We sell small camera drones to pilots who film indoors and close to people. We need a ducted FPV (first-person view) quadcopter that is guarded all round and flown through analogue video goggles.

1. Class: 95 mm diagonal between rotor axes.
2. Case: without its pack, with the antenna fitted and straps loose, it fits a cell 165 mm long, 160 mm wide and 65 mm deep.
3. Supply: our three-cell packs of 11.1 V and 850 mAh, 75 g, about 60 x 30 x 22 mm, with an XT30 connector. Hard flight draws 155 W.
4. Second camera: it also carries a 25 g action camera at the front. The camera's cradle has a fork with an M2 cross screw. The fork is 8.5 mm wide inside at that screw and wider below it, where it ends after 2.5 mm. The camera's centre of mass is 15 mm above the screw.
5. Take-off mass, with pack and action camera: under 250 g, the limit of the lightest drone class.
6. Thrust: at least twice the take-off weight. Gentle flight with the pack alone: at least 5 minutes.
7. Pilot's camera: the common 14 mm wide size with an M2 thread in each side. The pilot can set it from level to 30° up. Video is sent on 5.8 GHz.
8. Knocks: it flies on after hitting a wall at 2 m/s, or landing flat at 1 m/s. It is used in dry weather, indoors and out.
9. Lights: coloured lights, set by the flight electronics, that bystanders can see from below.
10. Repair: a propeller changes with one hex key. A motor or guard can be replaced at a bench.
11. Volume: 2,000 a year. Cost: at most €120 each for parts and assembly.

## Design

## What a wall and a floor do to 217 g

My tally of pieces comes to about 117 g dry, which I specify. I therefore size for 117 + 75 + 25 = 217 g.

- **Wall, 2 m/s:** ½ × 0.217 × 2² = 0.43 J. Stopped in 5 mm, that is 87 N on average and 400 m/s². The pack then pulls with 30 N and the action camera with 10 N.
- **Landing, 1 m/s:** 0.109 J. Stopped in 2.5 mm, that is 43 N.

## Fitting four ducts into 95 mm

Rotor axes at ±35.6 and ±31.4 mm give a diagonal of 94.9 mm. Fore and aft, the 59 mm rims stand 3.8 mm apart. The wider side spacing makes room for the camera's nose.

| Choice | Taken | Alternative, and why it loses |
|---|---|---|
| Rotor | 50.8 mm, four blades | 63.5 mm: with the same tip gap and wall the duct is about 68.3 mm across. Four of them touching already need a 97 mm diagonal. |
| Rotor pattern | 71.2 x 62.8 mm | Square, 67.2 mm: the rims come 2 mm nearer the midline and run into the camera's side plates. |
| Motors | upside down, under the spokes | Upright: the motor pads' screw heads would hang 4.2 mm above the floor, and the swirling jet would strike the spokes. |
| Frame | ducts serve as arms between two plates | One cross-shaped plate with separate guards: a 10 x 1.5 mm arm, loaded by 43 N at 32 mm, sees 367 MPa, and the guards and brackets still have to be added. |

With the motors inverted, the lowest turning part is a screw head 7.3 mm above the floor. Thrust presses each bell onto its bearing, so the small shaft clip only holds the bell against dropping.

The plates' middle planes are 22 mm apart. A 43 N landing on one duct, 47 mm from the centre, becomes 43 × 47 / 22 = 92 N in the plane of each plate.

## Torque at the front rotors

I buy 1106 motors of 6,500 rpm/V. Their constant is 9.55 / 6,500 = 1.47 mN·m/A. Less 0.5 A idle current, 5 A steady gives 6.6 mN·m and 7 A peak gives 9.6 mN·m.

The action camera sits 45.5 mm ahead of centre. It adds 12.5 + 25 × 45.5 / 62.8 = 31 g to the front pair, so each front rotor lifts about 63 g, plus a share of the nose's own excess weight, still to be worked out. I estimate that this takes 4.5 mN·m. Size 1104 bears only 4.4 mN·m steadily and would have no margin. Size 1106 fits the same pad and, with a stator half as tall again, should bear about 4.4 × 6 / 4 = 6.6 mN·m. It has to be tested.

Four motors at 7 A draw 28 A, within the XT30's 30 A. Hard flight at 14 A is 155 W.

## Ducts that hold the motors

Each duct is 20.5 mm tall between its mounting faces. The blade tips clear the bore by about 1.2 mm. Two forked spokes and one slotted spoke carry the motor pad. The slot takes the three motor wires out through the wall.

Four bosses lie symmetrically about the slotted spoke, top and bottom. One moulding therefore serves all four corners, which needs one tool.

## A deck that is also the lamp board

The upper plate ties the ducts together, carries the pack and hangs the control board. Made as a 1.6 mm circuit board, it also carries eight lamps on its underside. So far the model shows only their leads and the holes for these. A metal deck would need extra lamp boards and leads, which the €120 does not favour.

## Pieces, materials and processes

| Piece | Material | Process | What the process asks |
|---|---|---|---|
| Duct, 4 | PC | injection moulding | draft in the bore; windows that follow four slides |
| Top plate, control board | FR4 | circuit board | flat, routed outline |
| Lower plate, nose bridge | aluminium 7075-T6, 1.5 mm | laser cutting, anodising | flat outline and holes |
| Cheek, 2 | aluminium 6061-T6 | milling | relief in the inner corners |
| Nose lug, antenna mount | TPU | injection moulding | one slide pin for each bore |
| Bumper, 2 | EVA foam | foamed in a closed mould | plain flat form |
| Feet, 4 | foam | die cutting | flat blocks |
| Battery pad | silicone | die cutting | flat outline |

At 8,000 ducts a year moulding wins. If printed ducts cost about €3 each, four would take a tenth of the cost aim. Carbon laminate would make lighter plates than aluminium, 1.6 against 2.8 g/cm³, but I accept the mass for cheaper sheet and cutting.

Motors, propellers, camera, video transmitter, receiver, antenna, connectors and strap are bought.

## The nose

Two milled cheeks clamp the camera with one M2 screw each, which serves as pivot and lock. They stand between the lower plate and a short bridge. A hex key reaches the pivot screws from inside the front ducts, through windows made 2 mm wider for it.

The cheeks reach 13 mm ahead of the pivot. The lens front sweeps √(8.9² + 4.2²) = 9.8 mm. The soft lug for the action camera sits on the bridge, above the pilot's camera and 3.3 mm behind its pivot.

## Electronics in a 20.5 mm bay

The control board hangs on soft grommets 6.2 mm below the deck, which keeps vibration from its gyro. The transmitter lies on the lower plate, with its shield in an open vent for cooling. The control board's plugs end 3.9 mm above the transmitter board.

Motor wires are soldered, since no plug of this size bears their current. The camera, lamp, transmitter and receiver plugs have five, three, four and six poles, so none fits another's socket. Battery leads are tied to the lower plate, so a pull ends at the frame.

An upright antenna would reach about 67 mm above the floor, too tall for the case. It therefore leans back, 16.5° above level.

## Assembly and service

1. Fit the pad, strap and control board to the deck.
2. Screw each motor into its duct, solder its wires while the duct stands off, then slide the duct in.
3. Fit the deck screws, antenna and nose, then glue on the bumpers.
4. Plug in the leads and close the lower plate. Its leads have slack for it to come 40 mm away.
5. Tie the battery leads, stick on the feet and fit the propellers from below.

Screws into metal have nylon patches, because liquid thread lock crazes polycarbonate.

## Check against the brief

| Need | Verdict |
|---|---|
| 95 mm class | Met: 94.9 mm |
| Guarded all round | Met at the sides: the blade tips turn about 1.4 to 4 mm above the duct's lower face, and its wall is whole from 1 to 5 mm but for a notch facing the middle |
| Case 165 x 160 x 65 mm | Met: 146 x 141 x 58 mm |
| Pack, XT30, 155 W | Connector met, 28 A peak against 30 A; power to be tested |
| Action camera, 25 g | Fit met at the screw: the lug is about 8.3 mm wide in the 8.5 mm fork, which ends 0.4 mm above the lug's screw heads. There the lug is about 9.7 mm wide, to be tried in the cradle; strength of the lug to be tested |
| Under 250 g | Met: about 217 g |
| Twice the weight in thrust | Missed by estimate. 125 g per rotor gives 2.3 overall, but only 125 / 63 = 1.98 at the front pair, which sets the limit in level flight, and less with the heavy nose. The pack must sit further back or the rotors give more, then be tested |
| 5 minutes | To be tested: 80 % of 0.85 Ah at 6.3 A is 6.5 minutes |
| Camera, level to 30° up | Met: it turns from 40° down to 96° up |
| 5.8 GHz video | Met by the bought transmitter |
| Knocks and landings | To be tested, after the changes below |
| Lights | To be tested: the eight lamps lie above the lower plate, so from below much of their light must come through the white ducts and their windows; the lamps' places must be drawn first |
| Propeller with one key | Met: two M2 screws from below |
| Motor or guard at a bench | Met, with a soldering iron; the cable tie must also be cut and the bumper's glue parted, so that the duct can stand off |
| €120 | Not costed; parts and assembly must be priced before release. The single duct tool, the lamp-carrying deck and the aluminium sheet serve it |

Weak spots, all still open:

- The front motors' steady 6.6 mN·m is scaled up from size 1104, and if one overheats, the craft falls among people. Before release the motors must therefore pass a heat test with the action camera fitted, since the craft's own nose also outweighs its tail.
- If the rim alone took the 87 N, spread evenly between two spokes, it would see 87 × 27 / 12 / 3 = 65 MPa, about the yield of polycarbonate. The peak will be higher still. The wall below shares the load, but how much must be worked out, and the rim widened if it is too little. This is the first thing to test.
- In a head-on hit the foam leads the cheeks by only 4.6 mm, less than the 5 mm stop, so the cheeks would strike. The foam must reach further forward; the case has room.
- The two tail screws clamp through soft TPU and may lose tension, as may the lug's two. They need rigid sleeves, which aren't in the model yet.

design.py (build123d, millimetres) builds the pieces and their assembly, and ends with product, the parts list, where each made piece names the folder of its shop programs. Its other words: bodies: what moves as one, the first standing still; joins: how the copies of a body hold; joints: a tree, each at 0 in the pose drawn; holds_by: the pair that keeps a setting, or hand, or load; cables: drawn only; order: each copy with the way it comes from, and how far; show: about six seconds of the product at work; in_place: wound, tied or threaded where it sits; yearly: how many are made in a year; spec: the ratings, loads, sizes and flows of such a product; drives: what moves each axis; tools: tool points with their payload; balances: it walks, flies, swims or balances. Part 1 of 2:

FILE: design.py
"""A 95 mm ducted pusher quadcopter: four inverted 1106 motors in moulded ducts, round an analogue video stack."""
import functools
from math import atan2, cos, degrees, hypot, radians, sin

from build123d import *


# ---- Layout: the nose is at -y, the craft's left at +x
ROTOR_X, ROTOR_Y = 35.6, 31.4
FRONT_HEADING, REAR_HEADING = 154.5, 233  # of the left ducts' slotted spokes
PROP_PHASES = (-7, 50, 5, 17)  # front left, front right, rear right, rear left
M2, M2_CLEAR, M2_PILOT, M2_TAP_DRILL, M2_PITCH, NUT_H = 2, 2.2, 1.7, 1.6, 0.4, 1.6

# ---- Duct: z from the lower bosses' faces, the slotted spoke along +x
DUCT_H = 20.5
BORE_R, WALL_R, RIM_R = 26.5, 27.8, 29.5
SKIRT_Z, RIM_Z, RIM_TOP = 1, 17.5, 19.5
BORE_DRAFT, LIP_R, RIM_EDGE = 0.2, 0.8, 0.5
POCKETS, POCKET_R, POCKET_W, POCKET_ARC, POCKET_DEPTH = 16, 28.15, 1.2, 15, 0.6
BOSS_ANGLES, BOSS_R, BOSS_D, BOSS_H = (-67.5, -22.5, 22.5, 67.5), 29.2, 4, 4.6
SLIDES = (0, 90, 180, 270)  # the windows' sides follow the draw of the mould's four side cores
WINDOWS, WINDOW_ARC, WINDOW_Z0, WINDOW_Z1, WINDOW_R = 10, 23.5, 5, 15.5, 1
KEY_WINDOW, KEY_ROOM = 54, 2  # the two windows that can face the camera are wider, for a hex key to reach its screws
NOTCH_Y0, NOTCH_Y1, NOTCH_TOP, NOTCH_WEB = -1, 8.2, 6.6, 4.4
PORT_W, PORT_H, PORT_Z = 4, 2, 16.3
SPOKE_T, SPOKE_TOP, PAD_TOP, PAD_FLAT_R, SPOKE_FLAT_R = 2.5, 18.8, 22.5, 6.5, 16
STEM_ANGLE, STEM_W, FORK_R, ARM_ANGLES, ARM_W = 126, 4.6, 13, (105, 150), 2.8
SPOKE_BLEND, SPOKE_EDGE = 1.2, 0.4
SLOT_SPOKE_W, SLOT_W, SLOT_START, BAR_R, BAR_W, BAR_T = 7.4, 4.2, 7.3, 21.3, 1.5, 1.3
MOTOR_PCD, PAD_LOBE_R, PAD_HOLE = 9, 2.3, 4  # the 11xx motor face: four M2 on a 9 mm circle

# ---- Heights above the floor
FOOT_H, PLATE_T, TOP_T = 6, 1.5, 1.6
Z_DUCT = FOOT_H + PLATE_T
Z_DECK = Z_DUCT + DUCT_H
Z_TOP = Z_DECK + TOP_T
Z_MOTOR = Z_DUCT + PAD_TOP - SPOKE_T

# ---- Motor, bought whole: z from its mounting face toward the propeller
BASE_T, BASE_LOBE_R, BASE_CORE_R, BASE_BLEND = 2.6, 2, 3.8, 1.5
STATOR_D, STATOR_BORE, STATOR_H, STATOR_Z, YOKE_D = 11, 5, 6, 4, 6.2  # size 1106
TEETH, TOOTH_W, SHOE_T, SLOT_OPENING, COIL_T, COIL_END = 9, 1, 0.45, 0.9, 0.55, 0.85
TUBE_SHOULDER_D, TUBE_TOP = 6, 10.3
BEARING_D, BEARING_W, FLANGE_D, FLANGE_T, RACE_D = 4, 2, 5, 0.6, 2.5  # F681X
RECESS_D, RECESS_DEPTH, CLIP_WAY = 5.3, 1.4, (3.2, 0.6)  # the clip slides in through a slot in the mounting face
RING_D, RING_BORE, RING_Z, RING_H, RING_CHAMFER = 14.2, 13, 3.8, 8.1, 0.15
MAGNETS, MAGNET_T, MAGNET_H, MAGNET_ARC, COMB_H = 12, 0.8, 6.4, 24, 1
CAP_Z, CAP_HUB_D, CAP_HUB_H = TUBE_TOP + FLANGE_T, 2.4, 0.4
CAP_RIM_T, CAP_SEAT_D, CAP_SEAT_H, CAP_H = 0.6, 8.4, 1, 3
VENTS, VENT_D, VENT_R = 6, 1.8, 5.25
SHAFT_D, SHAFT_L, SHAFT_Z, SHAFT_CHAMFER = 1.5, 19, -0.6, 0.15
GROOVE_D, GROOVE_W, CLIP_D, CLIP_T, WASHER_D, WASHER_T, END_PLAY = 1.2, 0.34, 3, 0.3, 2.5, 0.3, 0.05  # DIN 6799 1.2 clip
CLIP_Z = RECESS_DEPTH - FLANGE_T - WASHER_T - END_PLAY - CLIP_T
WRAP_START, WRAP_L, WRAP_T, PHASE_SPREAD = 11, 7, 0.25, 1  # the shrunk sleeve on its three wires

# ---- Propeller, the catalogue size 2036: z from the hub's lower face
PROP_R, BLADES, HUB_D, HUB_H, HUB_EAR_D, PROP_SCREWS, PROP_HOLE = 25.4, 4, 5.6, 5, 4.2, 5, 2.1  # T-mount: 1.5 bore, two M2 5 apart
NOSE_SHARE, TAIL_R, FOIL = 0.24, 0.12, {0.3: 1, 0.65: 0.76}  # nose radius, and depth at two shares of the chord, as shares of the thickness
# Toward the tip the line of no lift has the 3.6 inch pitch. The root flares into the hub, and the sections are stacked so that spinning pulls the blade and hardly bends it.
BLADE = [  # radius, chord, angle, lead, height, thickness, camber
    (1.5, 3.4, 38, -0.3, 2.4, 3, 0), (4, 4.8, 41, -0.2, 2.4, 2.1, 0.1), (6.5, 7, 41, 0, 2.4, 1.45, 0.25), (10, 9.4, 40, 0.5, 2.6, 1.05, 0.45),
    (14, 9.8, 38, 0.7, 2.7, 0.85, 0.5), (18.5, 8.6, 32, 0, 2.3, 0.7, 0.45), (22.5, 7.2, 28, -1.3, 1.9, 0.6, 0.35), (26, 5.2, 25, -3, 1.5, 0.5, 0.25)]
Z_PROP = Z_MOTOR - CAP_Z - CAP_H - HUB_H

# ---- Plates
EAR_R, TOP_TAIL_Y = 2, 35.5
STACK_R = 20 / 2 ** 0.5  # 20 x 20 board pattern, corner forward
VTX_R = 25.5 / 2 ** 0.5  # 25.5 x 25.5 board pattern, corner forward
STRAP_SLOT = [(8.3, -5.8), (10, -9), (13.2, -6.4), (11.9, -3), (11.9, 3), (13.2, 6.4), (10, 9), (8.3, 5.8)]
FRONT_WINDOW = [(0, -16.8), (2.2, -15.7), (5.2, -17.4), (2.1, -27.2), (-2.1, -27.2), (-5.2, -17.4), (-2.2, -15.7)]
SIDE_WINDOW = [(15.4, -5), (28, 0.3), (15.6, 5.6), (16.6, 0)]
SMALL_WINDOW, SMALL_WINDOW_AT, SMALL_WINDOW_TURN = (4.2, 5), (5.6, 11.3), 42
TAIL_SLOT_W, TAIL_SLOT_Y = 6, (17.2, 33.2)
LAMP_PADS_Y, LAMP_PADS_PITCH, WIRE_HOLE = -29.4, 2.54, 0.8
PAD_T, PAD_W, PAD_L, PAD_END, PAD_SIDE, PAD_R, PAD_BORE = 3, 16, 18.6, 5.6, 8.8, 2.5, 9.6
BITES, BITE_D, BITE_PITCH, BITES_AT = 5, 0.5, 0.8, (13.1, -11.1)  # where the deck broke from its panel
LOWER_ARC_R, LOWER_EAR_R, LOWER_NOSE_Y, LOWER_VENT, LOWER_VENT_R = 28, 2.6, -48, 27, 9
LOWER_WINDOW = [(4.4, -34), (7.4, -44)]
FOOT_L, FOOT_W, FOOT_R, FOOT_Y = 14, 6, 1, 24.2
SIDE_FOOT_X = 23.2

# ---- Nose
CAMERA_W, PIVOT_Y, CAMERA_TILT = 14, -48.8, 22  # nano camera: 14 wide, M2 in each side
PIVOT_Z = Z_DUCT + DUCT_H / 2
CAMERA_BACK, CAMERA_FRONT, LENS_D, LENS_REACH = 4, 2.4, 9.2, 8.9
CAMERA_BOARD, CAMERA_BOARD_T, CAMERA_CHIP, CAMERA_CHIP_PITCH = CAMERA_W - 0.6, 1.2, (0.5, 1, 0.4), 1.4
CAMERA_PLUG, CAMERA_PLUG_Z = (6.6, 5.7, 3.2), 3.6  # upright 1.25 mm connector with its plug in
CHEEK_T, CHEEK_WEB, CHEEK_SCREW_Y, CHEEK_TAP, CHEEK_DRILL, CHEEK_CHAMFER = 3.8, 2, -52.4, 4.2, 5, 0.3
CHEEK_X = CAMERA_W / 2 + CHEEK_T / 2
BROW_Y, NOTCH_GAP, RELIEF_R = -55.2, 0.2, 0.8
CHEEK_FRONT = [(-58.1, 11.75), (-60.6, 8.6), (-61.8, 4.4)]  # y, and z from the pivot
CHEEK_REAR = [(-49.8, 10.25), (-48.9, 6.5), (-45.7, 2.6)]
CHEEK_WINDOW = [(-59.6, 4), (-57.6, 7), (-54.2, 7)]
CHEEK_RECESS_R = 2.4
PRONG_Y, PRONG_X = -57.4, 13.1
LUG_X, LUG_Y, LUG_EAR_R, LUG_EAR_T, LUG_WAIST, LUG_EDGE, LUG_BLEND = 5.9, -45.5, 3.6, 3, 2.5, 0.9, 1.2
LUG_W, LUG_TOP_R, LUG_SET_BACK, LUG_HOLE_Z, LUG_HOLE, LUG_SEAT_D = 8.2, 2.8, 0.55, 7.2, 2.2, 3.9

# ---- Tail
MOUNT_BOSS_D, MOUNT_BOSS_H, MOUNT_ARM_D, MOUNT_TUBE_D, MOUNT_TUBE_L = 5.2, 2.2, 4, 6.4, 11
MOUNT_Y, MOUNT_Z, MOUNT_BLEND, ANTENNA_RISE = 44.3, 2.2, 1.2, 16.5
STEM_D, STEM_BACK, STEM_L, ANTENNA_D, ANTENNA_H = 3, 6, 24, 15, 11

# ---- Bumper
FOAM_R, FOAM_H, FOAM_EDGE, FOAM_WAIST_R, FOAM_NOSE_X, FOAM_TAIL_ANGLE, FOAM_TIP_X = 35, 16, 1.2, 20, 13.4, 132, 40
FOAM_HOLE = [(41, 0), (56.5, -7), (56.5, 7)]

# ---- Electronics
FC_SIDE, FC_T, FC_TONGUE_W, FC_NOSE, FC_TAIL, FC_HOLE, FC_TURN = 36, 1.6, 12.4, 30, 26, 3, 45
GROMMET_D, GROMMET_UP, GROMMET_DOWN = 4.4, 6.2, 2.4  # the board floats below the ducts' upper bosses, and a USB plug passes under them
Z_FC = Z_DECK - GROMMET_UP - FC_T
BATTERY_PAD, BATTERY_HOLE, CAPACITOR_PAD = (3.3, -23.2), 2, (1.25, -28)
PHASE_PITCH, PHASE_EDGE, PHASE_HOLE = 7.2, 16.8, 0.8
SOCKET_PITCH, SOCKET_T, SOCKET_H, SOCKET_SHIFT, SOCKET_DEPTH, MATED_H = 1, 2.9, 4.25, 0.45, 3, 6.3  # JST SH, upright
SOCKET_GRIP, MIDDLE_SOCKET, CORNER_SOCKET = 0.04, (0, 2.8), (13.4, 15)
CAPACITOR_D, CAPACITOR_L, LEG_D = 6.3, 8, 0.5
LEAD_D, PHASE_D, SIGNAL_D, COAX_D = 2.2, 0.9, 0.7, 1.13
TIE_Y, TIE_W, TIE_T, TIE_HEAD, TIE_SLOT = -29.6, 2.5, 1, (4.5, 4, 3.5), (1.5, 3)
TIE_X = LEAD_D + (SIGNAL_D + TIE_T) / 2
VTX_SIDE, VTX_T, VTX_CAN, VTX_CAN_H, SPACER_D, SPACER_H = 30, 1, 17, 2, 4, 1.5
Z_VTX, VTX_SOCKET = Z_DUCT + SPACER_H, (4.6, 12.4)
RECEIVER, RECEIVER_Y = (10, 10, 3), 29

# ---- Battery plug and strap
PLUG_W, PLUG_T, PLUG_H, PLUG_PINS, PLUG_AT, PLUG_LEAN = 10.2, 5.2, 10.6, 5, (2.2, -35.8, 38.2), 3  # XT30
PLUG_CHAMFER, PIN_SLIT, PIN_SLIT_DEPTH = 1.5, 0.2, 4
STRAP_W, STRAP_T, STRAP_X, STRAP_BEND = 10, 1.2, 10.1, 1.4
STRAP_FIXED = [(-22.4, 43.4), (-16.6, 41), (-13.4, 35.4)]  # from the buckle down to the deck
STRAP_LOOP = [(8, 33.6), (-0.6, 39.9), (-9.4, 46.9), (-17, 49.8), (-24, 49.7), (-29, 50.4), (-30.2, 54), (-26.2, 56.8), (-19, 55), (-8.8, 48.4), (0.2, 41.1), (8.4, 35.4), (14.6, 32.8)]
BUCKLE_AT, BUCKLE_LEAN, BUCKLE_L, BUCKLE_BAR = (-24, 0, 48.4), -16, 13, 2.2
FOLD_L, SEAMS, SEAM_W = 11, (3.5, 9.5), 0.4  # the end that is folded round the buckle and sewn


def polar(r, angle, centre=(0, 0)):
    return centre[0] + r * cos(radians(angle)), centre[1] + r * sin(radians(angle))


def turned(point, angle):
    return tuple(Vector(point).rotate(Axis.Z, angle))[:2]


def flip(points):
    """The same points on the other side, in the opposite order."""
    return [(-x, y) for x, y in reversed(points)]


def corners(sketch, *near):
    return [sketch.vertices().sort_by_distance((*p, 0))[0] for p in near]


FRONT, REAR = (ROTOR_X, -ROTOR_Y), (ROTOR_X, ROTOR_Y)
FRONT_SIDE, _, FRONT_INNER, NOSE_BOSS = (polar(BOSS_R, FRONT_HEADING + a, FRONT) for a in BOSS_ANGLES)
TAIL_BOSS, _, REAR_SIDE, _ = (polar(BOSS_R, REAR_HEADING + a, REAR) for a in BOSS_ANGLES)
DECK_BOSSES = [FRONT_INNER, FRONT_SIDE, REAR_SIDE, TAIL_BOSS]
CHEEK_SCREW = (CHEEK_X, CHEEK_SCREW_Y)
STACK_HOLES = [polar(STACK_R, 90 * k) for k in range(4)]
VTX_HOLES = [polar(VTX_R, 90 * k) for k in range(4)]
MOTOR_HOLES = [polar(MOTOR_PCD / 2, 45 + 90 * k) for k in range(4)]
PROP_HOLES = [polar(PROP_SCREWS / 2, a) for a in (45, 225)]


def both(*points):
    return [*points, *flip(points)]


# ======== Ducts
def spoke_line(drop, reach):
    """The spokes' rise from the wall to the motor pad, drop below their top."""
    high, low = PAD_TOP - drop, SPOKE_TOP - drop
    with BuildLine() as line:
        Line((0, high), (PAD_FLAT_R, high))
        Spline((PAD_FLAT_R, high), (SPOKE_FLAT_R, low), tangents=[(1, 0), (1, 0)])
        Line((SPOKE_FLAT_R, low), (reach, low))
    return line.line


def spoke_plan():
    """Motor pad, two forked spokes and the slotted one."""
    fork = polar(FORK_R, STEM_ANGLE)
    with BuildSketch() as plan:
        for start, end, width in [((0, 0), fork, STEM_W), *((fork, polar(RIM_R + 1, a), ARM_W) for a in ARM_ANGLES)]:
            way = Vector(end) - Vector(start)
            with Locations(Location((Vector(start) + Vector(end)) / 2, degrees(atan2(way.Y, way.X)))):
                Rectangle(way.length, width)
        with Locations(fork):
            Circle(STEM_W / 2 - 0.1)
        mirror(about=Plane.XZ)
        Rectangle(RIM_R, SLOT_SPOKE_W, align=(Align.MIN, Align.CENTER))
        Circle(MOTOR_PCD / 2)
        with Locations(*MOTOR_HOLES):
            Circle(PAD_LOBE_R)
        offset(amount=-0.9)
        offset(amount=0.9 + SPOKE_BLEND)
        offset(amount=-SPOKE_BLEND)
    return plan.sketch


def duct_bore():
    """The room inside the wall, widening downward."""
    with BuildPart() as bore:
        with Locations((0, 0, SKIRT_Z - 2)):
            Cone(BORE_R + BORE_DRAFT, BORE_R, RIM_Z - SKIRT_Z + 2, align=(Align.CENTER, Align.CENTER, Align.MIN))
    return bore.part


def pilot_holes(upper):
    """The bosses' holes for thread-forming screws, wider at the mouth."""
    with BuildPart() as holes:
        with Locations(*[Location((*polar(BOSS_R, a), DUCT_H * upper), (180 * upper, 0, 0)) for a in BOSS_ANGLES]):
            Cone(M2_PILOT / 2 + 0.02, M2_PILOT / 2 - 0.03, BOSS_H, align=(Align.CENTER, Align.CENTER, Align.MIN))
    return holes.part


def slide_of(angle):
    return round(angle / 90) * 90 % 360


WINDOW_ANGLES = [(k + 0.5) * 360 / WINDOWS for k in range(WINDOWS)]


def window_plan(way):
    """What one slide cuts through the wall: its windows, and under the slotted spoke the wire port and the notch in the skirt."""
    with BuildSketch() as plan:
        for angle in (a for a in WINDOW_ANGLES if slide_of(a) == way):
            near, far = ((BORE_R + WALL_R) / 2 * sin(radians(angle - way + s * WINDOW_ARC / 2)) for s in (-1, 1))
            near, far = near - KEY_ROOM * (angle == 360 - KEY_WINDOW), far + KEY_ROOM * (angle == KEY_WINDOW)
            sill, low = NOTCH_TOP + NOTCH_WEB, NOTCH_TOP + 1.5
            if angle == WINDOW_ANGLES[0]:
                Polygon((near + 1, sill), (NOTCH_Y1, sill), (far - 2, low), (far + 0.6, low), (far + 0.6, WINDOW_Z1), (near + 1, WINDOW_Z1), align=None)
                Polygon((NOTCH_Y0, -2), (NOTCH_Y1, -2), (NOTCH_Y1, NOTCH_TOP), (NOTCH_Y0, NOTCH_TOP), align=None)
            else:
                Polygon((near, WINDOW_Z0), (far, WINDOW_Z0), (far, WINDOW_Z1), (near, WINDOW_Z1), align=None)
        fillet(plan.vertices(), WINDOW_R)
        if way == 0:
            with Locations((0, PORT_Z)):
                RectangleRounded(PORT_W, PORT_H, 0.5)
    return plan.sketch


def duct_spokes():
    """Pad and spokes, blended into a ring that lies within the wall."""
    with BuildPart() as spokes:
        with BuildSketch(Plane.XZ):
            with BuildLine():
                top, bottom = spoke_line(0, RIM_R + 3), spoke_line(SPOKE_T, RIM_R + 3)
                add([top, bottom])
                Line(top @ 0, bottom @ 0)
                Line(top @ 1, bottom @ 1)
            make_face()
        revolve(axis=Axis.Z)
        with BuildSketch() as plan:
            Circle(RIM_R + 2)
            Circle(BORE_R + 0.15, mode=Mode.SUBTRACT)
            add(spoke_plan())
            fillet([v for v in plan.vertices() if BORE_R < Vector(v).length < RIM_R], SPOKE_BLEND)
        extrude(amount=PAD_TOP + 1, mode=Mode.INTERSECT)
        edges = [e for f in spokes.faces() if f.normal_at().Z > 0.3 for e in f.edges()]
        fillet([e for e in edges if edges.count(e) == 1 and hypot(e.center().X, e.center().Y) < RIM_R], SPOKE_EDGE)
        Cylinder(BORE_R + 0.8, 3 * PAD_TOP, mode=Mode.INTERSECT)
        with BuildSketch():
            with Locations((SLOT_START, 0)):
                RectangleRounded(RIM_R, SLOT_W, 0.8, align=(Align.MIN, Align.CENTER))
            Circle(PAD_HOLE / 2)
            with Locations(*MOTOR_HOLES):
                Circle(M2_CLEAR / 2)
        extrude(amount=PAD_TOP + 1, mode=Mode.SUBTRACT)
        with Locations((BAR_R, 0, SPOKE_TOP - BAR_T / 2)):
            Box(BAR_W, SLOT_W + 1, BAR_T)
    return spokes.part


@functools.cache
def make_duct():
    with BuildPart() as duct:
        with BuildSketch(Plane.XZ) as section:
            Polygon((BORE_R, SKIRT_Z), (WALL_R, SKIRT_Z), (WALL_R, RIM_Z), (RIM_R, RIM_Z), (RIM_R, RIM_TOP), (BORE_R, RIM_TOP), align=None)
            fillet(corners(section, (BORE_R, RIM_TOP)), LIP_R)
            fillet(corners(section, (RIM_R, RIM_TOP)), RIM_EDGE)
        revolve(axis=Axis.Z)
        with BuildSketch(Plane.XY.offset(RIM_TOP)):
            for k in range(POCKETS):
                SlotArc(Edge.make_circle(POCKET_R, start_angle=-POCKET_ARC / 2, end_angle=POCKET_ARC / 2), POCKET_W, rotation=(k + 0.5) * 360 / POCKETS)
        extrude(amount=-POCKET_DEPTH, mode=Mode.SUBTRACT)
        for z, height in ((0, BOSS_H), (DUCT_H - BOSS_H, RIM_Z - DUCT_H + BOSS_H)):  # each boss leans on the wall along its slide's way
            with BuildSketch(Plane.XY.offset(z)):
                for angle in BOSS_ANGLES:
                    with Locations(Location(polar(BOSS_R, angle), slide_of(angle))):
                        Circle(BOSS_D / 2)
                        Polygon((0, -BOSS_D / 2), (0, BOSS_D / 2), (-BOSS_D, BOSS_D / 2 + 0.1), (-BOSS_D, -BOSS_D / 2 - 0.1), align=None)
            extrude(amount=height)
        with Locations(*[(*polar(BOSS_R, a), RIM_Z) for a in BOSS_ANGLES]):
            Cone(BOSS_D / 2, BOSS_D / 2 - 0.05, DUCT_H - RIM_Z, align=(Align.CENTER, Align.CENTER, Align.MIN))
        add(duct_bore(), mode=Mode.SUBTRACT)
        for way in SLIDES:
            face = Plane.YZ.rotated((0, 0, way))
            extrude(face * window_plan(way), amount=RIM_R, dir=face.z_dir, mode=Mode.SUBTRACT)
        add(duct_spokes())
        for upper in (False, True):
            add(pilot_holes(upper), mode=Mode.SUBTRACT)
    return duct.part


@functools.cache
def make_bumper():
    """EVA foam round the two ducts of one side; the other side takes the same piece turned over."""
    with BuildPart() as bumper:
        with BuildSketch() as plan:
            with Locations(FRONT, REAR):
                Circle(FOAM_R)
            fillet(corners(plan, (0, 0), (2 * ROTOR_X, 0)), FOAM_WAIST_R)
        extrude(amount=FOAM_H)
        fillet(bumper.faces().filter_by(Plane.XY).edges(), FOAM_EDGE)
        with BuildSketch() as hollows:
            Polygon(*FOAM_HOLE, align=None)
            fillet(corners(hollows, FOAM_HOLE[0]), 2)
            fillet(corners(hollows, *FOAM_HOLE[1:]), 3.4)
            with Locations(FRONT, REAR):
                Circle(WALL_R)
            Polygon((FOAM_NOSE_X, -2 * FOAM_R), (FOAM_NOSE_X, NOSE_BOSS[1] - 3), (FOAM_NOSE_X + 6, NOSE_BOSS[1] - 3), (FOAM_TIP_X, -ROTOR_Y), (FOAM_TIP_X, ROTOR_Y), REAR,
                    polar(FOAM_R + 5, FOAM_TAIL_ANGLE, REAR), (-ROTOR_X, 2 * FOAM_R), (-ROTOR_X, -2 * FOAM_R), align=None)
        extrude(amount=FOAM_H, dir=(0, 0, 1), mode=Mode.SUBTRACT)
    return bumper.part


# ======== Motors
def make_motor_base():
    with BuildPart() as base:
        with BuildSketch() as plan:
            Circle(BASE_CORE_R)
            with Locations(*MOTOR_HOLES):
                Circle(BASE_LOBE_R)
            fillet([v for v in plan.vertices() if abs(Vector(v).length - BASE_CORE_R) < 1e-4 and abs(v.Y) > 0.1], BASE_BLEND)
        extrude(amount=BASE_T)
        with BuildSketch(Plane.XZ):
            Polygon((0, BASE_T), (TUBE_SHOULDER_D / 2, BASE_T), (TUBE_SHOULDER_D / 2, STATOR_Z), (STATOR_BORE / 2, STATOR_Z), (STATOR_BORE / 2, TUBE_TOP), (0, TUBE_TOP), align=None)
        revolve(axis=Axis.Z)
        Cylinder(BEARING_D / 2, 2 * TUBE_TOP, mode=Mode.SUBTRACT)
        Cylinder(RECESS_D / 2, 2 * RECESS_DEPTH, mode=Mode.SUBTRACT)
        Box(MOTOR_PCD, *CLIP_WAY, align=(Align.MAX, Align.CENTER, Align.MIN), mode=Mode.SUBTRACT)
        with Locations(*MOTOR_HOLES):
            Cylinder(M2 / 2, 2 * BASE_T, mode=Mode.SUBTRACT)
    return base.part


def make_stator():
    """The stack of 0.2 mm laminations."""
    with BuildPart() as stator:
        with BuildSketch():
            Circle(STATOR_D / 2)
            Circle(STATOR_D / 2 - SHOE_T, mode=Mode.SUBTRACT)
            with PolarLocations(STATOR_D / 2, TEETH, start_angle=180 / TEETH):
                Rectangle(2, SLOT_OPENING, mode=Mode.SUBTRACT)
            with PolarLocations(0, TEETH):
                Rectangle(STATOR_D / 2 - SHOE_T / 2, TOOTH_W, align=(Align.MIN, Align.CENTER))
            Circle(YOKE_D / 2)
            Circle(STATOR_BORE / 2, mode=Mode.SUBTRACT)
        extrude(amount=STATOR_H)
    return stator.part


def make_winding():
    """Nine coils of enamelled wire, and the jumpers between them."""
    inner, outer = YOKE_D / 2 + 0.1, STATOR_D / 2 - SHOE_T - 0.2
    with BuildPart() as winding:
        for k in range(TEETH):
            with BuildSketch(Plane.YZ.rotated((0, 0, k * 360 / TEETH)).offset(inner)):
                with Locations((0, STATOR_H / 2)):
                    RectangleRounded(TOOTH_W + 2 * COIL_T, STATOR_H + 2 * COIL_END, 0.9)
                    Rectangle(TOOTH_W, STATOR_H, mode=Mode.SUBTRACT)
            extrude(amount=outer - inner)
        with BuildSketch(Plane.XY.offset(-COIL_END + 0.15)):
            Circle(inner + 0.45)
            Circle(inner - 0.05, mode=Mode.SUBTRACT)
        extrude(amount=0.5)
    return winding.part


def make_ring(bore, outside, height):
    with BuildPart() as ring:
        with BuildSketch():
            Circle(outside / 2)
            Circle(bore / 2, mode=Mode.SUBTRACT)
        extrude(amount=height)
    return ring.part


def make_bearing_outer():
    with BuildPart() as ring:
        add(make_ring(RACE_D + 0.1, BEARING_D, BEARING_W))
        add(make_ring(RACE_D + 0.1, FLANGE_D, FLANGE_T))
    return ring.part


def make_flux_ring():
    with BuildPart() as ring:
        add(make_ring(RING_BORE, RING_D, RING_H))
        chamfer(ring.edges().filter_by(GeomType.CIRCLE).group_by(Axis.Z)[-1], RING_CHAMFER)
    return ring.part


def make_magnet():
    with BuildPart() as magnet:
        with BuildSketch(Plane.XZ):
            with Locations(((RING_BORE - MAGNET_T) / 2, 0)):
                Rectangle(MAGNET_T, MAGNET_H)
        revolve(axis=Axis.Z, revolution_arc=MAGNET_ARC)
    return magnet.part


def make_bell_cap():
    """z from the hub that bears on the bearing. Its skirt centres the flux ring and ends in a comb that spaces the magnets."""
    shoulder, skirt, inner = RING_Z + RING_H - CAP_Z, STATOR_Z + (STATOR_H + MAGNET_H) / 2 - CAP_Z, RING_BORE / 2 - MAGNET_T
    with BuildPart() as cap:
        with BuildSketch(Plane.XZ):
            Polygon((SHAFT_D / 2, 0), (CAP_HUB_D / 2, 0), (CAP_HUB_D / 2, CAP_HUB_H), (inner, CAP_HUB_H), (inner, skirt - COMB_H), (RING_BORE / 2, skirt - COMB_H), (RING_BORE / 2, shoulder),
                    (RING_D / 2, shoulder), (RING_D / 2, shoulder + CAP_RIM_T), (CAP_SEAT_D / 2, CAP_H - CAP_SEAT_H), (CAP_SEAT_D / 2, CAP_H), (SHAFT_D / 2, CAP_H), align=None)
        revolve(axis=Axis.Z)
        with Locations((0, 0, skirt - MAGNET_H / 2)), PolarLocations(0, MAGNETS):
            add(make_magnet(), mode=Mode.SUBTRACT)
        with BuildSketch():
            with Locations(*PROP_HOLES):
                Circle(M2 / 2)
            with PolarLocations(VENT_R, VENTS, start_angle=75):
                Circle(VENT_D / 2)
        extrude(amount=CAP_H, mode=Mode.SUBTRACT)
    return cap.part


def make_shaft():
    with BuildPart() as shaft:
        Cylinder(SHAFT_D / 2, SHAFT_L, align=(Align.CENTER, Align.CENTER, Align.MIN))
        chamfer(shaft.edges().filter_by(GeomType.CIRCLE), SHAFT_CHAMFER)
        with Locations((0, 0, CLIP_Z - SHAFT_Z)):
            add(make_ring(GROOVE_D, SHAFT_D + 1, GROOVE_W), mode=Mode.SUBTRACT)
    return shaft.part


def make_wire_sleeve():
    """Shrunk flat on a motor's three wires; along x."""
    with BuildPart() as sleeve:
        with BuildSketch(Plane.YZ):
            SlotCenterToCenter(2 * PHASE_SPREAD, PHASE_D + 2 * WRAP_T)
            SlotCenterToCenter(2 * PHASE_SPREAD, PHASE_D, mode=Mode.SUBTRACT)
        extrude(amount=WRAP_L)
    return sleeve.part


def make_clip():
    with BuildPart() as clip:
        with BuildSketch():
            Circle(CLIP_D / 2)
            Circle(GROOVE_D / 2, mode=Mode.SUBTRACT)
            Polygon((0, -0.5), (0.5, -0.5), (CLIP_D / 2, -0.9), (CLIP_D / 2, 0.9), (0.5, 0.5), (0, 0.5), align=None, mode=Mode.SUBTRACT)
        extrude(amount=CLIP_T)
    return clip.part


# ======== Propellers
def foil_point(station, along, rise=0):
    """A share of the chord behind the nose, and so far above the camber line."""
    _, chord, angle, lead, height, _, camber = station
    return polar(4 * camber * along * (1 - along) + rise, angle + 90, polar((0.5 - along) * chord, angle, (lead, height)))


def blade_section(station):
    """A cambered aerofoil with a round nose and a thin tail."""
    radius, chord, angle, _, _, thickness, camber = station
    bow, wedge = degrees(atan2(4 * camber, chord)), degrees(atan2(thickness, chord))
    with BuildSketch(Plane.YZ.offset(radius)) as section:
        with BuildLine():
            nose = CenterArc(foil_point(station, 0), NOSE_SHARE * thickness, angle - bow - 90 + 1.5 * wedge, 180 - 3 * wedge)
            tail = CenterArc(foil_point(station, 1), TAIL_R, angle + bow + 90 + wedge, 180 - 2 * wedge)
            top, bottom = ([foil_point(station, along, side * share * thickness / 2) for along, share in FOIL.items()] for side in (1, -1))
            Spline(nose @ 1, *top, tail @ 0, tangents=[nose % 1, tail % 0])
            Spline(tail @ 1, *bottom[::-1], nose @ 0, tangents=[tail % 1, nose % 0])
        make_face()
    return section.sketch


@functools.cache
def make_propeller_ccw():
    with BuildPart() as blade:
        loft([blade_section(s) for s in BLADE])
        Cylinder(PROP_R, 4 * HUB_H, mode=Mode.INTERSECT)
    with BuildPart() as propeller:
        with BuildSketch(Plane.XY.offset(HUB_H / 2)):
            Circle(HUB_D / 2)
            SlotCenterToCenter(PROP_SCREWS, HUB_EAR_D, rotation=45)
        extrude(amount=HUB_H / 2, both=True, taper=1)
        with PolarLocations(0, BLADES):
            add(blade.part)
        Cylinder(SHAFT_D / 2, 4 * HUB_H, mode=Mode.SUBTRACT)
        with Locations(*PROP_HOLES):
            Cylinder(PROP_HOLE / 2, 4 * HUB_H, mode=Mode.SUBTRACT)
    return propeller.part


PROP_MIRROR = Plane((0, 0, 0), z_dir=(1, -1, 0))  # through both screw holes


def make_propeller_cw():
    with BuildPart() as propeller:
        add(mirror(make_propeller_ccw(), about=PROP_MIRROR, mode=Mode.PRIVATE))
    return propeller.part


# ======== Plates
def ear(centre, start, end, radius=EAR_R):
    """The edge round a screw, anticlockwise from one angle to the other."""
    return ThreePointArc(polar(radius, start, centre), polar(radius, (start + end) / 2, centre), polar(radius, end, centre))


def top_plate_plan():
    with BuildSketch() as plan:
        with BuildLine():
            front, side, rear, tail = ear(FRONT_INNER, -90, 70), ear(FRONT_SIDE, -130, 65), ear(REAR_SIDE, 40, 150), ear(TAIL_BOSS, -60, 170)
            Line((0, (front @ 0).Y), front @ 0)
            flank = ThreePointArc((5.9, -26.8), (14.3, -9.3), (34.6, -3.2))
            TangentArc(front @ 1, flank @ 0, tangent=front % 1)
            Line(flank @ 1, side @ 0)
            RadiusArc(side @ 1, rear @ 0, 30)
            ThreePointArc(rear @ 1, (9.5, 16.2), (6.3, 35))
            Line((6.3, 35), tail @ 0)
            TangentArc((0, TOP_TAIL_Y), tail @ 1, tangent=(1, 0))
            mirror(about=Plane.YZ)
        make_face()
        middle = flank.param_at_point(flank.closest_points(Vertex(*BITES_AT, 0))[0])
        with Locations(*both(*(tuple(flank @ (middle + (k - (BITES - 1) / 2) * BITE_PITCH / flank.length))[:2] for k in range(BITES)))):
            Circle(BITE_D / 2, mode=Mode.SUBTRACT)
        with BuildSketch(mode=Mode.SUBTRACT) as windows:
            for outline in (STRAP_SLOT, flip(STRAP_SLOT), SIDE_WINDOW, flip(SIDE_WINDOW), FRONT_WINDOW):
                Polygon(*outline, align=None)
            fillet(windows.vertices(), 0.7)
            x, y = SMALL_WINDOW_AT
            with Locations(*[Location((sx * x, sy * y), -sx * sy * SMALL_WINDOW_TURN) for sx in (1, -1) for sy in (1, -1)]):
                RectangleRounded(*SMALL_WINDOW, 1.2)
            with Locations((0, sum(TAIL_SLOT_Y) / 2)):
                SlotOverall(TAIL_SLOT_Y[1] - TAIL_SLOT_Y[0], TAIL_SLOT_W, rotation=90)
    return plan.sketch


LAMP_PADS = [(k * LAMP_PADS_PITCH, LAMP_PADS_Y) for k in (-1, 0, 1)]


def make_top_plate():
    """The deck is a circuit board: it ties the four ducts together and carries the lamps on its underside."""
    with BuildPart() as plate:
        with BuildSketch():
            add(top_plate_plan())
            with Locations(*both(*DECK_BOSSES), *STACK_HOLES):
                Circle(M2_CLEAR / 2, mode=Mode.SUBTRACT)
            with Locations(*LAMP_PADS):
                Circle(WIRE_HOLE / 2, mode=Mode.SUBTRACT)
        extrude(amount=TOP_T)
    return plate.part


def nose_edge(after, inner_y):
    """From the nose boss round the fork that keys a cheek's brow, to the middle."""
    boss, outer, inner = ear(NOSE_BOSS, -35, after, EAR_R + 0.3), CAMERA_W / 2 + CHEEK_T + NOTCH_GAP, CAMERA_W / 2
    prong = ThreePointArc((outer, PRONG_Y + 1), ((outer + PRONG_X) / 2, PRONG_Y), (PRONG_X, PRONG_Y + 1))
    RadiusArc(prong @ 1, boss @ 0, 7)
    side = Polyline(prong @ 0, (outer, BROW_Y + NOTCH_GAP), (inner, BROW_Y + NOTCH_GAP), (inner, CHEEK_SCREW_Y))
    TangentArc((0, inner_y), (inner - 3, inner_y - 0.6), tangent=(1, 0))
    RadiusArc((inner - 3, inner_y - 0.6), side @ 1, 3.6)
    return boss


BRIDGE_HOLES = both(NOSE_BOSS, CHEEK_SCREW, (LUG_X, LUG_Y))
LOWER_HOLES = [*both(*DECK_BOSSES, NOSE_BOSS, CHEEK_SCREW), *VTX_HOLES]


def make_nose_bridge():
    with BuildPart() as bridge:
        with BuildSketch():
            with BuildLine():
                boss, lug = nose_edge(105, CHEEK_REAR[0][0] + 0.8), ear((LUG_X, LUG_Y), 10, 90, LUG_EAR_R - 0.4)
                RadiusArc(boss @ 1, lug @ 0, 4.5)
                Line(lug @ 1, (0, (lug @ 1).Y))
                mirror(about=Plane.YZ)
            make_face()
            with Locations(*BRIDGE_HOLES):
                Circle(M2_CLEAR / 2, mode=Mode.SUBTRACT)
        extrude(amount=PLATE_T)
    return bridge.part


def make_lower_plate():
    with BuildPart() as plate:
        with BuildSketch():
            with BuildLine():
                nose, side, rear, tail = nose_edge(45, LOWER_NOSE_Y), ear(FRONT_SIDE, -95, 65, LOWER_EAR_R), ear(REAR_SIDE, 40, 100, LOWER_EAR_R), ear(TAIL_BOSS, -15, 150, LOWER_EAR_R)
                ThreePointArc(nose @ 1, polar(BOSS_R - LOWER_EAR_R, 177, FRONT), polar(LOWER_ARC_R, 135, FRONT))
                RadiusArc(polar(LOWER_ARC_R, 135, FRONT), side @ 0, LOWER_ARC_R)
                RadiusArc(side @ 1, rear @ 0, 30)
                ThreePointArc(rear @ 1, polar(LOWER_ARC_R, 210, REAR), tail @ 0)
                TangentArc((0, TOP_TAIL_Y + 2), tail @ 1, tangent=(1, 0))
                mirror(about=Plane.YZ)
            make_face()
            RectangleRounded(LOWER_VENT, LOWER_VENT, LOWER_VENT_R, rotation=45, mode=Mode.SUBTRACT)  # the transmitter's shield hangs in it, in the open air
            with BuildSketch(mode=Mode.SUBTRACT) as window:
                Polygon(*both(*LOWER_WINDOW), align=None)
                fillet(window.vertices(), 2)
            with Locations(*both((TIE_X, TIE_Y))):
                RectangleRounded(*TIE_SLOT, 0.2, mode=Mode.SUBTRACT)
            with Locations(*LOWER_HOLES):
                Circle(M2_CLEAR / 2, mode=Mode.SUBTRACT)
        extrude(amount=PLATE_T)
    return plate.part


PAD_OUTLINE = both((PAD_END / 2, -PAD_L / 2), (PAD_W / 2, -PAD_SIDE / 2), (PAD_W / 2, PAD_SIDE / 2), (PAD_END / 2, PAD_L / 2))


def make_battery_pad():
    with BuildPart() as pad:
        with BuildSketch() as plan:
            Polygon(*PAD_OUTLINE, align=None)
            fillet(plan.vertices(), PAD_R)
            Circle(PAD_BORE / 2, mode=Mode.SUBTRACT)
        extrude(amount=PAD_T)
    return pad.part


def make_foot(length=FOOT_L):
    with BuildPart() as foot:
        with BuildSketch():
            RectangleRounded(length, FOOT_W, FOOT_R)
        extrude(amount=FOOT_H)
    return foot.part


def make_side_foot():
    return make_foot(FOOT_W)


# ======== Nose
def cheek_plan():
    """Side outline, about the camera's pivot; alike above and below, so that one piece serves both sides."""
    seat, brow = DUCT_H / 2, CHEEK_FRONT[0][1]
    upper = [(y - PIVOT_Y, z) for y, z in [*CHEEK_REAR[::-1], (BROW_Y, seat), (BROW_Y, brow), *CHEEK_FRONT]]
    with BuildSketch() as plan:
        Polygon(*upper, *[(y, -z) for y, z in upper[::-1]], align=None)
        for k, radius in ((0, 3), (1, 4), (5, 1), (6, 4), (7, 6)):
            fillet(corners(plan, upper[k], (upper[k][0], -upper[k][1])), radius)
        with Locations(*[(BROW_Y - PIVOT_Y + 0.55, s * (seat + 0.55)) for s in (1, -1)]):
            Circle(RELIEF_R, mode=Mode.SUBTRACT)  # takes the mill's round corner clear of the plate
    return plan.sketch


def cheek_window():
    upper = [(y - PIVOT_Y, z) for y, z in CHEEK_WINDOW]
    with BuildSketch() as plan:
        Polygon(*upper[::-1], *[(y, -z) for y, z in upper], align=None)
        fillet(plan.vertices(), 1.6)
    return plan.sketch


def make_cheek():
    """z from the face that bears on the camera; x is the craft's y."""
    with BuildPart() as cheek:
        extrude(cheek_plan(), amount=CHEEK_T)
        ends = cheek.faces().filter_by(Plane.XY).edges()
        chamfer([e for e in ends if e.center().X < BROW_Y - PIVOT_Y - 0.5], CHEEK_CHAMFER)
        extrude(cheek_window(), amount=CHEEK_T, dir=(0, 0, 1), mode=Mode.SUBTRACT)
        with Locations((0, 0, CHEEK_T)):
            CounterBoreHole(M2_CLEAR / 2, CHEEK_RECESS_R, CHEEK_T - CHEEK_WEB)
        for s in (1, -1):
            with Locations(Plane((CHEEK_SCREW_Y - PIVOT_Y, s * DUCT_H / 2, CHEEK_T / 2), z_dir=(0, s, 0))):
                Hole(M2 / 2, CHEEK_TAP)
                Hole(M2_TAP_DRILL / 2, CHEEK_DRILL)
    return cheek.part


def make_camera():
    """Looks along -y, about its pivot."""
    with BuildPart() as camera:
        with BuildSketch(Plane.XZ.offset(-CAMERA_BACK)):
            RectangleRounded(CAMERA_BOARD, CAMERA_BOARD, 1)
        extrude(amount=CAMERA_BOARD_T)
        front, rim = Plane.XZ.offset(CAMERA_BOARD_T - CAMERA_BACK), (CAMERA_BOARD - CAMERA_CHIP_PITCH) / 2
        with BuildSketch(front):
            RectangleRounded(9.6, 10.4, 1)
        extrude(amount=CAMERA_BACK + CAMERA_FRONT - CAMERA_BOARD_T)
        with BuildSketch(front):  # the small parts round the lens holder
            with Locations((0, rim)), GridLocations(CAMERA_CHIP_PITCH, 0, 8, 1):
                Rectangle(*CAMERA_CHIP[:2])
            with Locations((0, -3 * CAMERA_CHIP_PITCH)), GridLocations(2 * rim, CAMERA_CHIP_PITCH, 2, 3):
                Rectangle(*CAMERA_CHIP[:2], rotation=90)
        extrude(amount=CAMERA_CHIP[2])
        Cylinder(2.2, CAMERA_W, rotation=(0, 90, 0))
        with BuildSketch():
            Polygon((0, -CAMERA_FRONT), (4.4, -CAMERA_FRONT), (4.4, -4.4), (3.8, -4.4), (3.8, -6), (LENS_D / 2, -6.4), (LENS_D / 2, 0.4 - LENS_REACH), (LENS_D / 2 - 0.4, -LENS_REACH),
                    (3.8, -LENS_REACH), (3.8, 0.3 - LENS_REACH), (3.4, 0.3 - LENS_REACH), (3.2, 1 - LENS_REACH), (0, 1 - LENS_REACH), align=None)
        revolve(axis=Axis.Y)
        for s in (1, -1):
            with Locations(Plane((s * CAMERA_W / 2, 0, 0), z_dir=(s, 0, 0))):
                Hole(M2 / 2, 3)
    return camera.part


def make_lens():
    with BuildPart() as lens:
        with BuildSketch():
            with BuildLine():
                Polyline((0, -LENS_REACH), (0, 1 - LENS_REACH), (3, 1 - LENS_REACH))
                TangentArc((0, -LENS_REACH), (3, 1 - LENS_REACH), tangent=(1, 0))
            make_face()
        revolve(axis=Axis.Y)
    return lens.part


def make_camera_plug():
    with BuildPart() as plug:
        with Locations((0, CAMERA_BACK, CAMERA_PLUG_Z)):
            Box(*CAMERA_PLUG, align=(Align.CENTER, Align.MIN, Align.CENTER))
    return plug.part


@functools.cache
def make_nose_lug():
    """The soft knuckle for an action camera's cradle, on a bean-shaped foot."""
    top = LUG_HOLE_Z + LUG_TOP_R
    with BuildSketch() as plan:
        with BuildLine():
            edge = ear((LUG_X, 0), -115, 90, LUG_EAR_R)
            TangentArc((0, -LUG_WAIST), edge @ 0, tangent=(1, 0))
            Line(edge @ 1, (0, LUG_EAR_R))
            mirror(about=Plane.YZ)
        make_face()
    with BuildPart() as knuckle:
        with BuildSketch(Plane.YZ):
            with BuildLine():
                crown = ThreePointArc(*(polar(LUG_TOP_R, a, (LUG_SET_BACK, LUG_HOLE_Z)) for a in (2, 90, 178)))
                Polyline(crown @ 1, (0.1 - LUG_WAIST, 1), (LUG_EAR_R - 0.1, 1), crown @ 0)
            make_face()
        extrude(amount=LUG_X + 1, both=True)
        with BuildSketch(Plane.XZ):
            with BuildLine():
                flank = Spline((LUG_X + 0.9, 0.5), (LUG_W / 2 + 0.6, LUG_HOLE_Z - 2), (LUG_W / 2 - 0.4, top + 0.1))
                Polyline(flank @ 1, (0, top + 0.1), (0, 0.5), flank @ 0)
            make_face()
            mirror(about=Plane.YZ)
        extrude(amount=2 * LUG_EAR_R, both=True, mode=Mode.INTERSECT)
        fillet([e for e in knuckle.edges() if abs(e.center().X) > 1 and e.center().Z > 1.5], 1.5 * LUG_EDGE)
    with BuildPart() as lug:
        extrude(plan.sketch, amount=LUG_EAR_T, dir=(0, 0, 1))
        fillet(lug.edges().group_by(Axis.Z)[-1], LUG_EDGE)
        add(knuckle.part)
        fillet(lug.edges(Select.NEW), LUG_BLEND)
        with Locations(*[(s * LUG_X, 0, LUG_EAR_T) for s in (1, -1)]):
            Cylinder(M2_CLEAR / 2, 2 * LUG_EAR_T, mode=Mode.SUBTRACT)
            Cone(LUG_SEAT_D / 2, LUG_SEAT_D / 2 + 0.1, LUG_HOLE_Z + 1, align=(Align.CENTER, Align.CENTER, Align.MIN), mode=Mode.SUBTRACT)
        with Locations((0, LUG_SET_BACK, LUG_HOLE_Z)):
            Cylinder(LUG_HOLE / 2, 2 * LUG_X, rotation=(0, 90, 0), mode=Mode.SUBTRACT)
    return lug.part


# ======== Tail
ANTENNA_WAY = Vector(0, *polar(1, ANTENNA_RISE))
MOUNT_FORK = Vector(0, MOUNT_Y, MOUNT_Z)
SLEEVE = Plane(MOUNT_FORK, x_dir=(1, 0, 0), z_dir=ANTENNA_WAY)


def mount_bore():
    """Tight on the stem, and tighter toward the fork."""
    with BuildPart() as bore:
        with BuildSketch(SLEEVE.offset(MOUNT_TUBE_L)):
            Circle(STEM_D / 2 - 0.02)
        extrude(amount=-MOUNT_TUBE_L - 3, taper=0.55)
    return bore.part


@functools.cache
def make_antenna_mount():
    """A soft fork whose sleeve grips the antenna's stem; z from the top plate."""
    with BuildPart() as mount:
        with BuildSketch(SLEEVE.offset(-1.2)):
            Circle(MOUNT_TUBE_D / 2)
        extrude(amount=MOUNT_TUBE_L + 1.2)
        fillet(mount.edges().filter_by(GeomType.CIRCLE), 0.5)
        for x, y in both(TAIL_BOSS):
            start, end = Vector(x, y, MOUNT_BOSS_H / 2), MOUNT_FORK + ANTENNA_WAY * 2.4
            with BuildSketch(Plane(start, x_dir=(end - start).cross(Vector(0, 0, 1)), z_dir=end - start)):
                Ellipse(MOUNT_ARM_D / 2 + 0.3, MOUNT_ARM_D / 2)
            extrude(amount=(end - start).length)
            fillet(mount.edges(Select.NEW), MOUNT_BLEND)
        with Locations(*both(TAIL_BOSS)):
            Cylinder(MOUNT_BOSS_D / 2, MOUNT_BOSS_H, align=(Align.CENTER, Align.CENTER, Align.MIN))
            Cylinder(MOUNT_BOSS_D / 2 + 0.1, 4, align=(Align.CENTER, Align.CENTER, Align.MAX), mode=Mode.SUBTRACT)
        with Locations(*[(x, y, MOUNT_BOSS_H) for x, y in both(TAIL_BOSS)]):
            Cylinder(M2_CLEAR / 2, 10, mode=Mode.SUBTRACT)
            Cylinder(2.1, 4, align=(Align.CENTER, Align.CENTER, Align.MIN), mode=Mode.SUBTRACT)
        add(mount_bore(), mode=Mode.SUBTRACT)
    return mount.part


def make_antenna_stem():
    with BuildPart() as stem:
        with Locations((0, 0, -STEM_BACK)):
            Cylinder(STEM_D / 2, STEM_BACK + STEM_L, align=(Align.CENTER, Align.CENTER, Align.MIN))
    return stem.part


def make_antenna_cap():
    with BuildPart() as cap:
        with BuildSketch(Plane.XZ) as section:
            top = STEM_L + ANTENNA_H
            Polygon((STEM_D / 2, STEM_L - 2), (2.6, STEM_L - 2), (2.8, STEM_L), (ANTENNA_D / 2, STEM_L), (ANTENNA_D / 2, top), (0, top), (0, STEM_L), (STEM_D / 2, STEM_L), align=None)
            fillet(corners(section, (ANTENNA_D / 2, STEM_L), (ANTENNA_D / 2, top)), 1.6)
        revolve(axis=Axis.Z)
    return cap.part


# ======== Electronics
def controller_plan():
    """A square board that stands corner forward, with a tongue for the battery lead in front and one for the USB socket behind."""
    with BuildSketch() as plan:
        Rectangle(FC_SIDE, FC_SIDE)
        with Locations(Location(turned((0, (FC_TAIL - FC_NOSE) / 2), -FC_TURN), -FC_TURN)):
            Rectangle(FC_TONGUE_W, FC_NOSE + FC_TAIL)
        fillet(plan.vertices(), 1)
    return plan.sketch


EDGE_TURNS = (180, 90, 0, 270)  # of the board's edges that face the four ducts
PHASE_PADS = [[turned((k * PHASE_PITCH, PHASE_EDGE), turn) for k in (-1, 0, 1)] for turn in EDGE_TURNS]
SOCKETS = {name: (turned(at, turn), turn, ways) for name, at, turn, ways in (  # place, turn, ways: no two alike, so that each plug fits its own socket only
    ("camera", MIDDLE_SOCKET, 180, 5), ("lamps", CORNER_SOCKET, 270, 3), ("transmitter", CORNER_SOCKET, 90, 4), ("receiver", MIDDLE_SOCKET, 0, 6))}
BATTERY_PADS, CAPACITOR_PADS = ([turned(p, -FC_TURN) for p in both(pad)[::-1]] for pad in (BATTERY_PAD, CAPACITOR_PAD))  # plus, minus
FC_HOLES = [turned(p, -FC_TURN) for p in STACK_HOLES]


def make_flight_controller():
    with BuildPart() as board:
        with BuildSketch():
            add(controller_plan())
            for places, hole in ((FC_HOLES, FC_HOLE), (BATTERY_PADS, BATTERY_HOLE), (CAPACITOR_PADS, WIRE_HOLE), (sum(PHASE_PADS, []), PHASE_HOLE)):
                with Locations(*places):
                    Circle(hole / 2, mode=Mode.SUBTRACT)
        extrude(amount=FC_T)
    return board.part


def make_capacitor():
    """Seated under the board's nose; z from the board's underside."""
    with BuildPart() as capacitor:
        Cylinder(CAPACITOR_D / 2, CAPACITOR_L, align=(Align.CENTER, Align.CENTER, Align.MAX))
        fillet(capacitor.edges().filter_by(GeomType.CIRCLE), 0.4)
        with Locations(*both((CAPACITOR_PAD[0], 0))):
            Cylinder(LEG_D / 2, FC_T + 0.5, align=(Align.CENTER, Align.CENTER, Align.MIN))
    return capacitor.part

def plug_nose(ways, grip=0):
    """What a plug pushes into its socket: it lies off centre and has two ribs on one side, so that it enters one way only."""
    with BuildSketch() as plan:
        with Locations((0, SOCKET_SHIFT - 0.3)):
            Rectangle((ways + 1) * SOCKET_PITCH + grip, SOCKET_T - 1.4 + grip)
        with Locations(*both((ways * SOCKET_PITCH / 2, SOCKET_SHIFT + 0.6))):
            Rectangle(0.5, 0.6)
    return plan.sketch


def make_socket(ways):
    """z from the board."""
    with BuildPart() as socket:
        with Locations((0, SOCKET_SHIFT)):
            Box((ways + 2) * SOCKET_PITCH, SOCKET_T, SOCKET_H, align=(Align.CENTER, Align.CENTER, Align.MIN))
        extrude(Plane.XY.offset(SOCKET_H) * plug_nose(ways), amount=-SOCKET_DEPTH, mode=Mode.SUBTRACT)
    return socket.part


def make_lead_plug(ways):
    with BuildPart() as plug:
        with Locations((0, SOCKET_SHIFT, SOCKET_H)):
            Box((ways + 2) * SOCKET_PITCH, SOCKET_T, MATED_H - SOCKET_H, align=(Align.CENTER, Align.CENTER, Align.MIN))
        extrude(Plane.XY.offset(SOCKET_H) * plug_nose(ways, SOCKET_GRIP), amount=-SOCKET_DEPTH)
    return plug.part


def make_tie():
    """Through two slots of the lower plate, on which it holds the battery leads and the camera's wires; z from the plate's underside."""
    with BuildPart() as tie:
        with BuildSketch(Plane.XZ):
            with Locations((0, (PLATE_T + LEAD_D) / 2)):
                RectangleRounded(2 * TIE_X + TIE_T, PLATE_T + LEAD_D + 2 * TIE_T, TIE_T + 0.2)
                RectangleRounded(2 * TIE_X - TIE_T, PLATE_T + LEAD_D, 0.2, mode=Mode.SUBTRACT)
        extrude(amount=TIE_W / 2, both=True)
        Box(*TIE_HEAD, align=(Align.CENTER, Align.CENTER, Align.MAX))
    return tie.part


def make_grommet():
    """z from the board's underside."""
    with BuildPart() as grommet:
        with BuildSketch(Plane.XZ) as section:
            top, r = FC_T + GROMMET_UP, GROMMET_D / 2
            Polygon((M2 / 2, -GROMMET_DOWN), (r, -GROMMET_DOWN), (r, 0), (FC_HOLE / 2, 0), (FC_HOLE / 2, FC_T), (r, FC_T), (r, top), (M2 / 2, top), align=None)
            fillet(corners(section, (r, top), (r, -GROMMET_DOWN)), 0.4)
        revolve(axis=Axis.Z)
    return grommet.part


def make_transmitter():
    with BuildPart() as board:
        with BuildSketch():
            RectangleRounded(VTX_SIDE, VTX_SIDE, 2.2, rotation=45)
            with Locations(*VTX_HOLES):
                Circle(M2_CLEAR / 2, mode=Mode.SUBTRACT)
        extrude(amount=VTX_T)
        with Locations((*VTX_SOCKET, VTX_T)):
            Cylinder(1, 1.3, align=(Align.CENTER, Align.CENTER, Align.MIN))  # U.FL
    return board.part


def make_transmitter_can():
    with BuildPart() as can:
        with BuildSketch():
            RectangleRounded(VTX_CAN, VTX_CAN, 0.6, rotation=45)
        extrude(amount=-VTX_CAN_H)
    return can.part


def make_receiver():
    with BuildPart() as receiver:
        Box(*RECEIVER, align=(Align.CENTER, Align.CENTER, Align.MIN))
        fillet(receiver.edges().group_by(Axis.Z)[-1].filter_by(Axis.Y), 0.8)
        with Locations((-2.5, 3, RECEIVER[2])):
            Box(3, 3, 3, align=(Align.CENTER, Align.CENTER, Align.MIN))  # its ceramic aerial
    return receiver.part


def make_plug():
    """XT30, male; z from its cable end."""
    def outline(inset):
        with BuildSketch() as plan:
            Rectangle(PLUG_W - 2 * inset, PLUG_T - 2 * inset)
            chamfer(plan.vertices().group_by(Axis.X)[-1], PLUG_CHAMFER - 0.6 * inset)
            fillet(plan.vertices(), 0.8 - inset)
        return plan.sketch
    with BuildPart() as plug:
        extrude(outline(0), amount=PLUG_H)
        extrude(Pos(0, 0, 1) * (outline(0) - outline(0.25)), amount=1.6, mode=Mode.SUBTRACT)
        extrude(Pos(0, 0, PLUG_H) * outline(0.6), amount=-7, mode=Mode.SUBTRACT)
        with Locations(*both((PLUG_PINS / 2, 0))):
            Cylinder(1, 2 * PLUG_H, mode=Mode.SUBTRACT)
    return plug.part


def make_plug_pin():
    with BuildPart() as pin:
        Cylinder(1, PLUG_H - 1.5, align=(Align.CENTER, Align.CENTER, Align.MIN))
        fillet(pin.edges().group_by(Axis.Z)[-1], 0.6)
        with BuildSketch(pin.faces().sort_by(Axis.Z)[-1]):
            for turn in (45, -45):
                Rectangle(PLUG_T, PIN_SLIT, rotation=turn)
        extrude(amount=-PIN_SLIT_DEPTH, mode=Mode.SUBTRACT)
    return pin.part


def make_sleeve():
    with BuildPart() as sleeve:
        Cone(1.3, 1.6, 7, align=(Align.CENTER, Align.CENTER, Align.MAX))
    return sleeve.part


def buckle():
    with BuildPart() as ring:
        with BuildSketch(Plane.YZ):
            RectangleRounded(STRAP_W + 0.6 + 2 * BUCKLE_BAR, BUCKLE_L, 2)
            RectangleRounded(STRAP_W + 0.6, BUCKLE_L - 2 * BUCKLE_BAR, 0.3, mode=Mode.SUBTRACT)
        extrude(amount=BUCKLE_BAR / 2, both=True)
        fillet(ring.faces().filter_by(Axis.X).edges(), 0.25)
    return ring.part


def make_strap():
    """Hook-and-loop webbing, slack: from its buckle under the deck, back through the buckle and laid on itself."""
    under, tip = Z_DECK - STRAP_T / 2, STRAP_LOOP[-1]
    with BuildLine(Plane.XZ) as path:
        Spline(*STRAP_FIXED, (-STRAP_X, Z_TOP), tangents=[(1, -0.3), (0, -1)], tangent_scalars=(1, 1))
        FilletPolyline((-STRAP_X, Z_TOP), (-STRAP_X, under), (STRAP_X, under), (STRAP_X, Z_TOP + 1), radius=STRAP_BEND)
        Spline((STRAP_X, Z_TOP + 1), *STRAP_LOOP, tangents=[(0, 1), (1, -0.3)], tangent_scalars=(1, 1))
    with BuildPart() as strap:
        with BuildSketch(Plane(path.line @ 0, x_dir=(0, 1, 0), z_dir=path.line % 0)):
            Rectangle(STRAP_W, STRAP_T)
        sweep(path=path.line)
        fold = path.wire().trim(0, FOLD_L / path.wire().length)
        across = lambda length: Plane(fold @ (length / FOLD_L), x_dir=(0, 1, 0), z_dir=fold % (length / FOLD_L))
        with BuildSketch(across(0)):
            Rectangle(STRAP_W + 0.2, 2 * STRAP_T)
        sweep(path=fold)
        for length in SEAMS:
            with BuildSketch(across(length)):
                with GridLocations(0, 2 * STRAP_T, 1, 2):
                    Rectangle(STRAP_W - 1, SEAM_W)
            extrude(amount=SEAM_W, mode=Mode.SUBTRACT)
        with Locations(fold @ 0):
            Cylinder(BUCKLE_BAR / 2 + STRAP_T, STRAP_W + 0.2, rotation=(90, 0, 0))
        with BuildSketch(Plane.XY.offset(tip[1] - 1)):
            with Locations((tip[0] - STRAP_W / 2 - 0.4, 0)):
                Circle(STRAP_W / 2 + 3)
                Circle(STRAP_W / 2 + 0.3, mode=Mode.SUBTRACT)
                with Locations((1.4, 0)):
                    Rectangle(2 * STRAP_W, 2 * STRAP_W, align=(Align.MIN, Align.CENTER), mode=Mode.INTERSECT)
        extrude(amount=5, mode=Mode.SUBTRACT)
        with Locations(Location(BUCKLE_AT, (0, BUCKLE_LEAN, 0))):
            add(buckle())
    return strap.part


# ======== Screws and nuts
def make_screw(length, button):
    """M2 with a hexagon socket: a button head as ISO 7380, or a cap head as ISO 4762."""
    radius, height, key = (1.75, 1.3, 1.3) if button else (1.9, 2, 1.5)
    with BuildPart() as screw:
        with BuildSketch(Plane.XZ):
            with BuildLine():
                Polyline((1, height), (0, height), (0, -length), (0.75, -length), (M2 / 2, 0.25 - length), (M2 / 2, 0), (radius, 0), (radius, 0.25 if button else height - 0.2))
                if button:
                    RadiusArc((radius, 0.25), (1, height), -1.7)
                else:
                    Polyline((radius, height - 0.2), (radius - 0.2, height), (1, height))
            make_face()
        revolve(axis=Axis.Z)
        with BuildSketch(Plane.XY.offset(height)):
            RegularPolygon(key / 2, 6, major_radius=False)
        extrude(amount=-0.7 * height, mode=Mode.SUBTRACT)
    return screw.part


def make_nut():
    with BuildPart() as nut:
        with BuildSketch():
            RegularPolygon(2, 6, major_radius=False)
            Circle(M2 / 2, mode=Mode.SUBTRACT)
        extrude(amount=NUT_H)
    return nut.part


# ======== Places
DOWN = Rot(180, 0, 0)
AXES = [FRONT, (-ROTOR_X, -ROTOR_Y), (-ROTOR_X, ROTOR_Y), REAR]
HEADINGS = [FRONT_HEADING, 180 - FRONT_HEADING, 180 - REAR_HEADING, REAR_HEADING]
DUCTS = [Pos(*at, Z_DUCT) * Rot(0, 0, heading) for at, heading in zip(AXES, HEADINGS)]
STATORS = [Pos(*at, Z_MOTOR) * Rot(0, 0, heading) * DOWN for at, heading in zip(AXES, HEADINGS)]
PROPS = [Pos(*at, Z_PROP) * Rot(0, 0, phase) for at, phase in zip(AXES, PROP_PHASES)]
BELLS = [Pos(*at, Z_MOTOR) * Rot(0, 0, phase + 90) * DOWN for at, phase in zip(AXES, PROP_PHASES)]
BEARING_SEATS = [Pos(0, 0, RECESS_DEPTH - FLANGE_T), Pos(0, 0, CAP_Z) * DOWN]
PIVOT = Pos(0, PIVOT_Y, PIVOT_Z)
CAMERA = PIVOT * Rot(-CAMERA_TILT, 0, 0)
CHEEKS = [PIVOT * Plane((s * CAMERA_W / 2, 0, 0), x_dir=(0, 1, 0), z_dir=(s, 0, 0)).location for s in (1, -1)]
ANTENNA = Pos(0, 0, Z_TOP) * SLEEVE.location
PLUG = Pos(*PLUG_AT) * Rot(0, PLUG_LEAN, 0)
